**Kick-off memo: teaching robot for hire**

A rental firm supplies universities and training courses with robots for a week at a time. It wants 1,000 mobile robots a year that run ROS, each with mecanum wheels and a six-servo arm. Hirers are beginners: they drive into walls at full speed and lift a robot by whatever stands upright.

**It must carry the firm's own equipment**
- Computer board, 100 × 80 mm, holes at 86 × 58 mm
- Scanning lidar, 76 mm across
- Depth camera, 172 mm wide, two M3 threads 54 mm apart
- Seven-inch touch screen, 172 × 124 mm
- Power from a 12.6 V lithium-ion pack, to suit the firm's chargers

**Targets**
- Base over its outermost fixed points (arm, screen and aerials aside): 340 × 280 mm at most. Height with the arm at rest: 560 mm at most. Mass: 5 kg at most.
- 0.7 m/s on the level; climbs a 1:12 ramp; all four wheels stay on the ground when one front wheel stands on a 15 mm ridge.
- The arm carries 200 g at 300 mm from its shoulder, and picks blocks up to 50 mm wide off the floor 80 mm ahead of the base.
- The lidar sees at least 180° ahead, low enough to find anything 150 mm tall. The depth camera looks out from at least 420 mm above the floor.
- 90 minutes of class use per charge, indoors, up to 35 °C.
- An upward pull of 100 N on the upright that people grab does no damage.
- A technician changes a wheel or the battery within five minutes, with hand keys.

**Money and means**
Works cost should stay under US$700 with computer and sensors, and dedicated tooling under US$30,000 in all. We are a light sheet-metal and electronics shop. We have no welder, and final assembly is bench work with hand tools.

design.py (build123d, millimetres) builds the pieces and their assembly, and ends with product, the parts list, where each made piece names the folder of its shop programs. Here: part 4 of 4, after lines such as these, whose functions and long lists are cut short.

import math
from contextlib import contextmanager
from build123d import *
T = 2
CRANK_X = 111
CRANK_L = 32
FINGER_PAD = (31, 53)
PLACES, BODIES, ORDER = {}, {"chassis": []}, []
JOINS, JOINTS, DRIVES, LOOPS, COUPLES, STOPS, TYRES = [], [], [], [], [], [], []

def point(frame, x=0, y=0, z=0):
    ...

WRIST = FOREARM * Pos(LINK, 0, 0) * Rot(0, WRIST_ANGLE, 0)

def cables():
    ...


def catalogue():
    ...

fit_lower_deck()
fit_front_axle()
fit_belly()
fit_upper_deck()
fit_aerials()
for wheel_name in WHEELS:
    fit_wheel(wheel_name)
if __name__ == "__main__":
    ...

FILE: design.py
    product = {
        "name": "Mecanum ROS robot with a six-servo arm",
        "yearly": 1000,
        "pieces": catalogue(),
        "bodies": BODIES,
        "joins": JOINS,
        "joints": JOINTS,
        "stops": STOPS,
        "loops": LOOPS,
        "couples": COUPLES,
        "drives": DRIVES,
        "rolls": {"along": [-1, 0, 0], "wheels": TYRES},
        "tools": [{"on": "Gripper plate-1", "at": point(WRIST, CRANK_X + CRANK_L + FINGER_PAD[0], 0, T), "payload_kg": 0.2}],
        # Rails
        #   12.6 V, 30 A: battery with its 30 A fuse, XT60 plug, main switch on the motion board, which cuts every drive; the stop button's break contacts disable the four bridges and both 7.4 V converters.
        #     It gives 16 A with every drive at its rating and the computer at full load, and 26 A with every drive at its peak
        #   12.6 V, 3.3 A each: four DRV8874 bridges, by two 3 A contacts a pole and six-core leads to the wheel motors; the Hall encoders take 3.3 V and reach the controller's timers by the same leads
        #   7.4 V, 8 A: converter on the motion board, by a 10 A socket to the base, shoulder and elbow servos (7.5 A at stall), each with its own driver and potentiometer
        #   7.4 V, 8 A: a second converter, by a 10 A socket to the wrist, wrist roll and grip servos (6.2 A at stall); both limit a short circuit to 9.7 A.
        #     When they are off, a relay closes 1 ohm across each branch, so that the servos brake the arm's fall
        #   5.14 V, 5 A: converter on the motion board, by the barrel lead to the computer alone (4.2 A with its fan), which feeds its Wi-Fi card
        #   5 V, 5 A: a second converter, to the light bar (0.8 A), the 3.3 V regulator (0.6 A), the buzzer (0.1 A) and, through a 2 A resettable fuse, the spare servo headers
        #   5 V, 4 A on each hub, from 12.6 V through a 3 A resettable fuse each: by USB to the lidar (lower hub), and to wrist camera, depth camera, screen and voice board with its speaker (upper hub).
        #     An adapter in a hub's barrel jack shuts a transistor in that feed, so it powers its hub alone, and reaches neither the drives nor the battery
        #   3.3 V, 0.6 A: regulator on the motion board, to the controller, inertial sensor, encoders and display
        "cables": cables(),
        "order": ORDER,
        "show": [
            {"move": {"roll": 200, "lidar": 720}, "seconds": 1.2},
            {"move": {"base": 35, "shoulder": 75, "elbow": -25, "wrist": -35, "grip": 20}, "seconds": 1.3},
            {"move": {"grip": -40}, "seconds": 0.5},
            {"move": {"base": -60, "shoulder": 25, "elbow": -45, "wrist": -30, "wrist roll": 90}, "seconds": 1.5},
            {"move": {"grip": 20}, "seconds": 0.5},
            {"move": {"base": 0, "shoulder": 0, "elbow": 0, "wrist": 0, "wrist roll": 0, "grip": 0}, "seconds": 1.2}],
        "spec": {"grams": 4430, "volts": 12.6},
    }
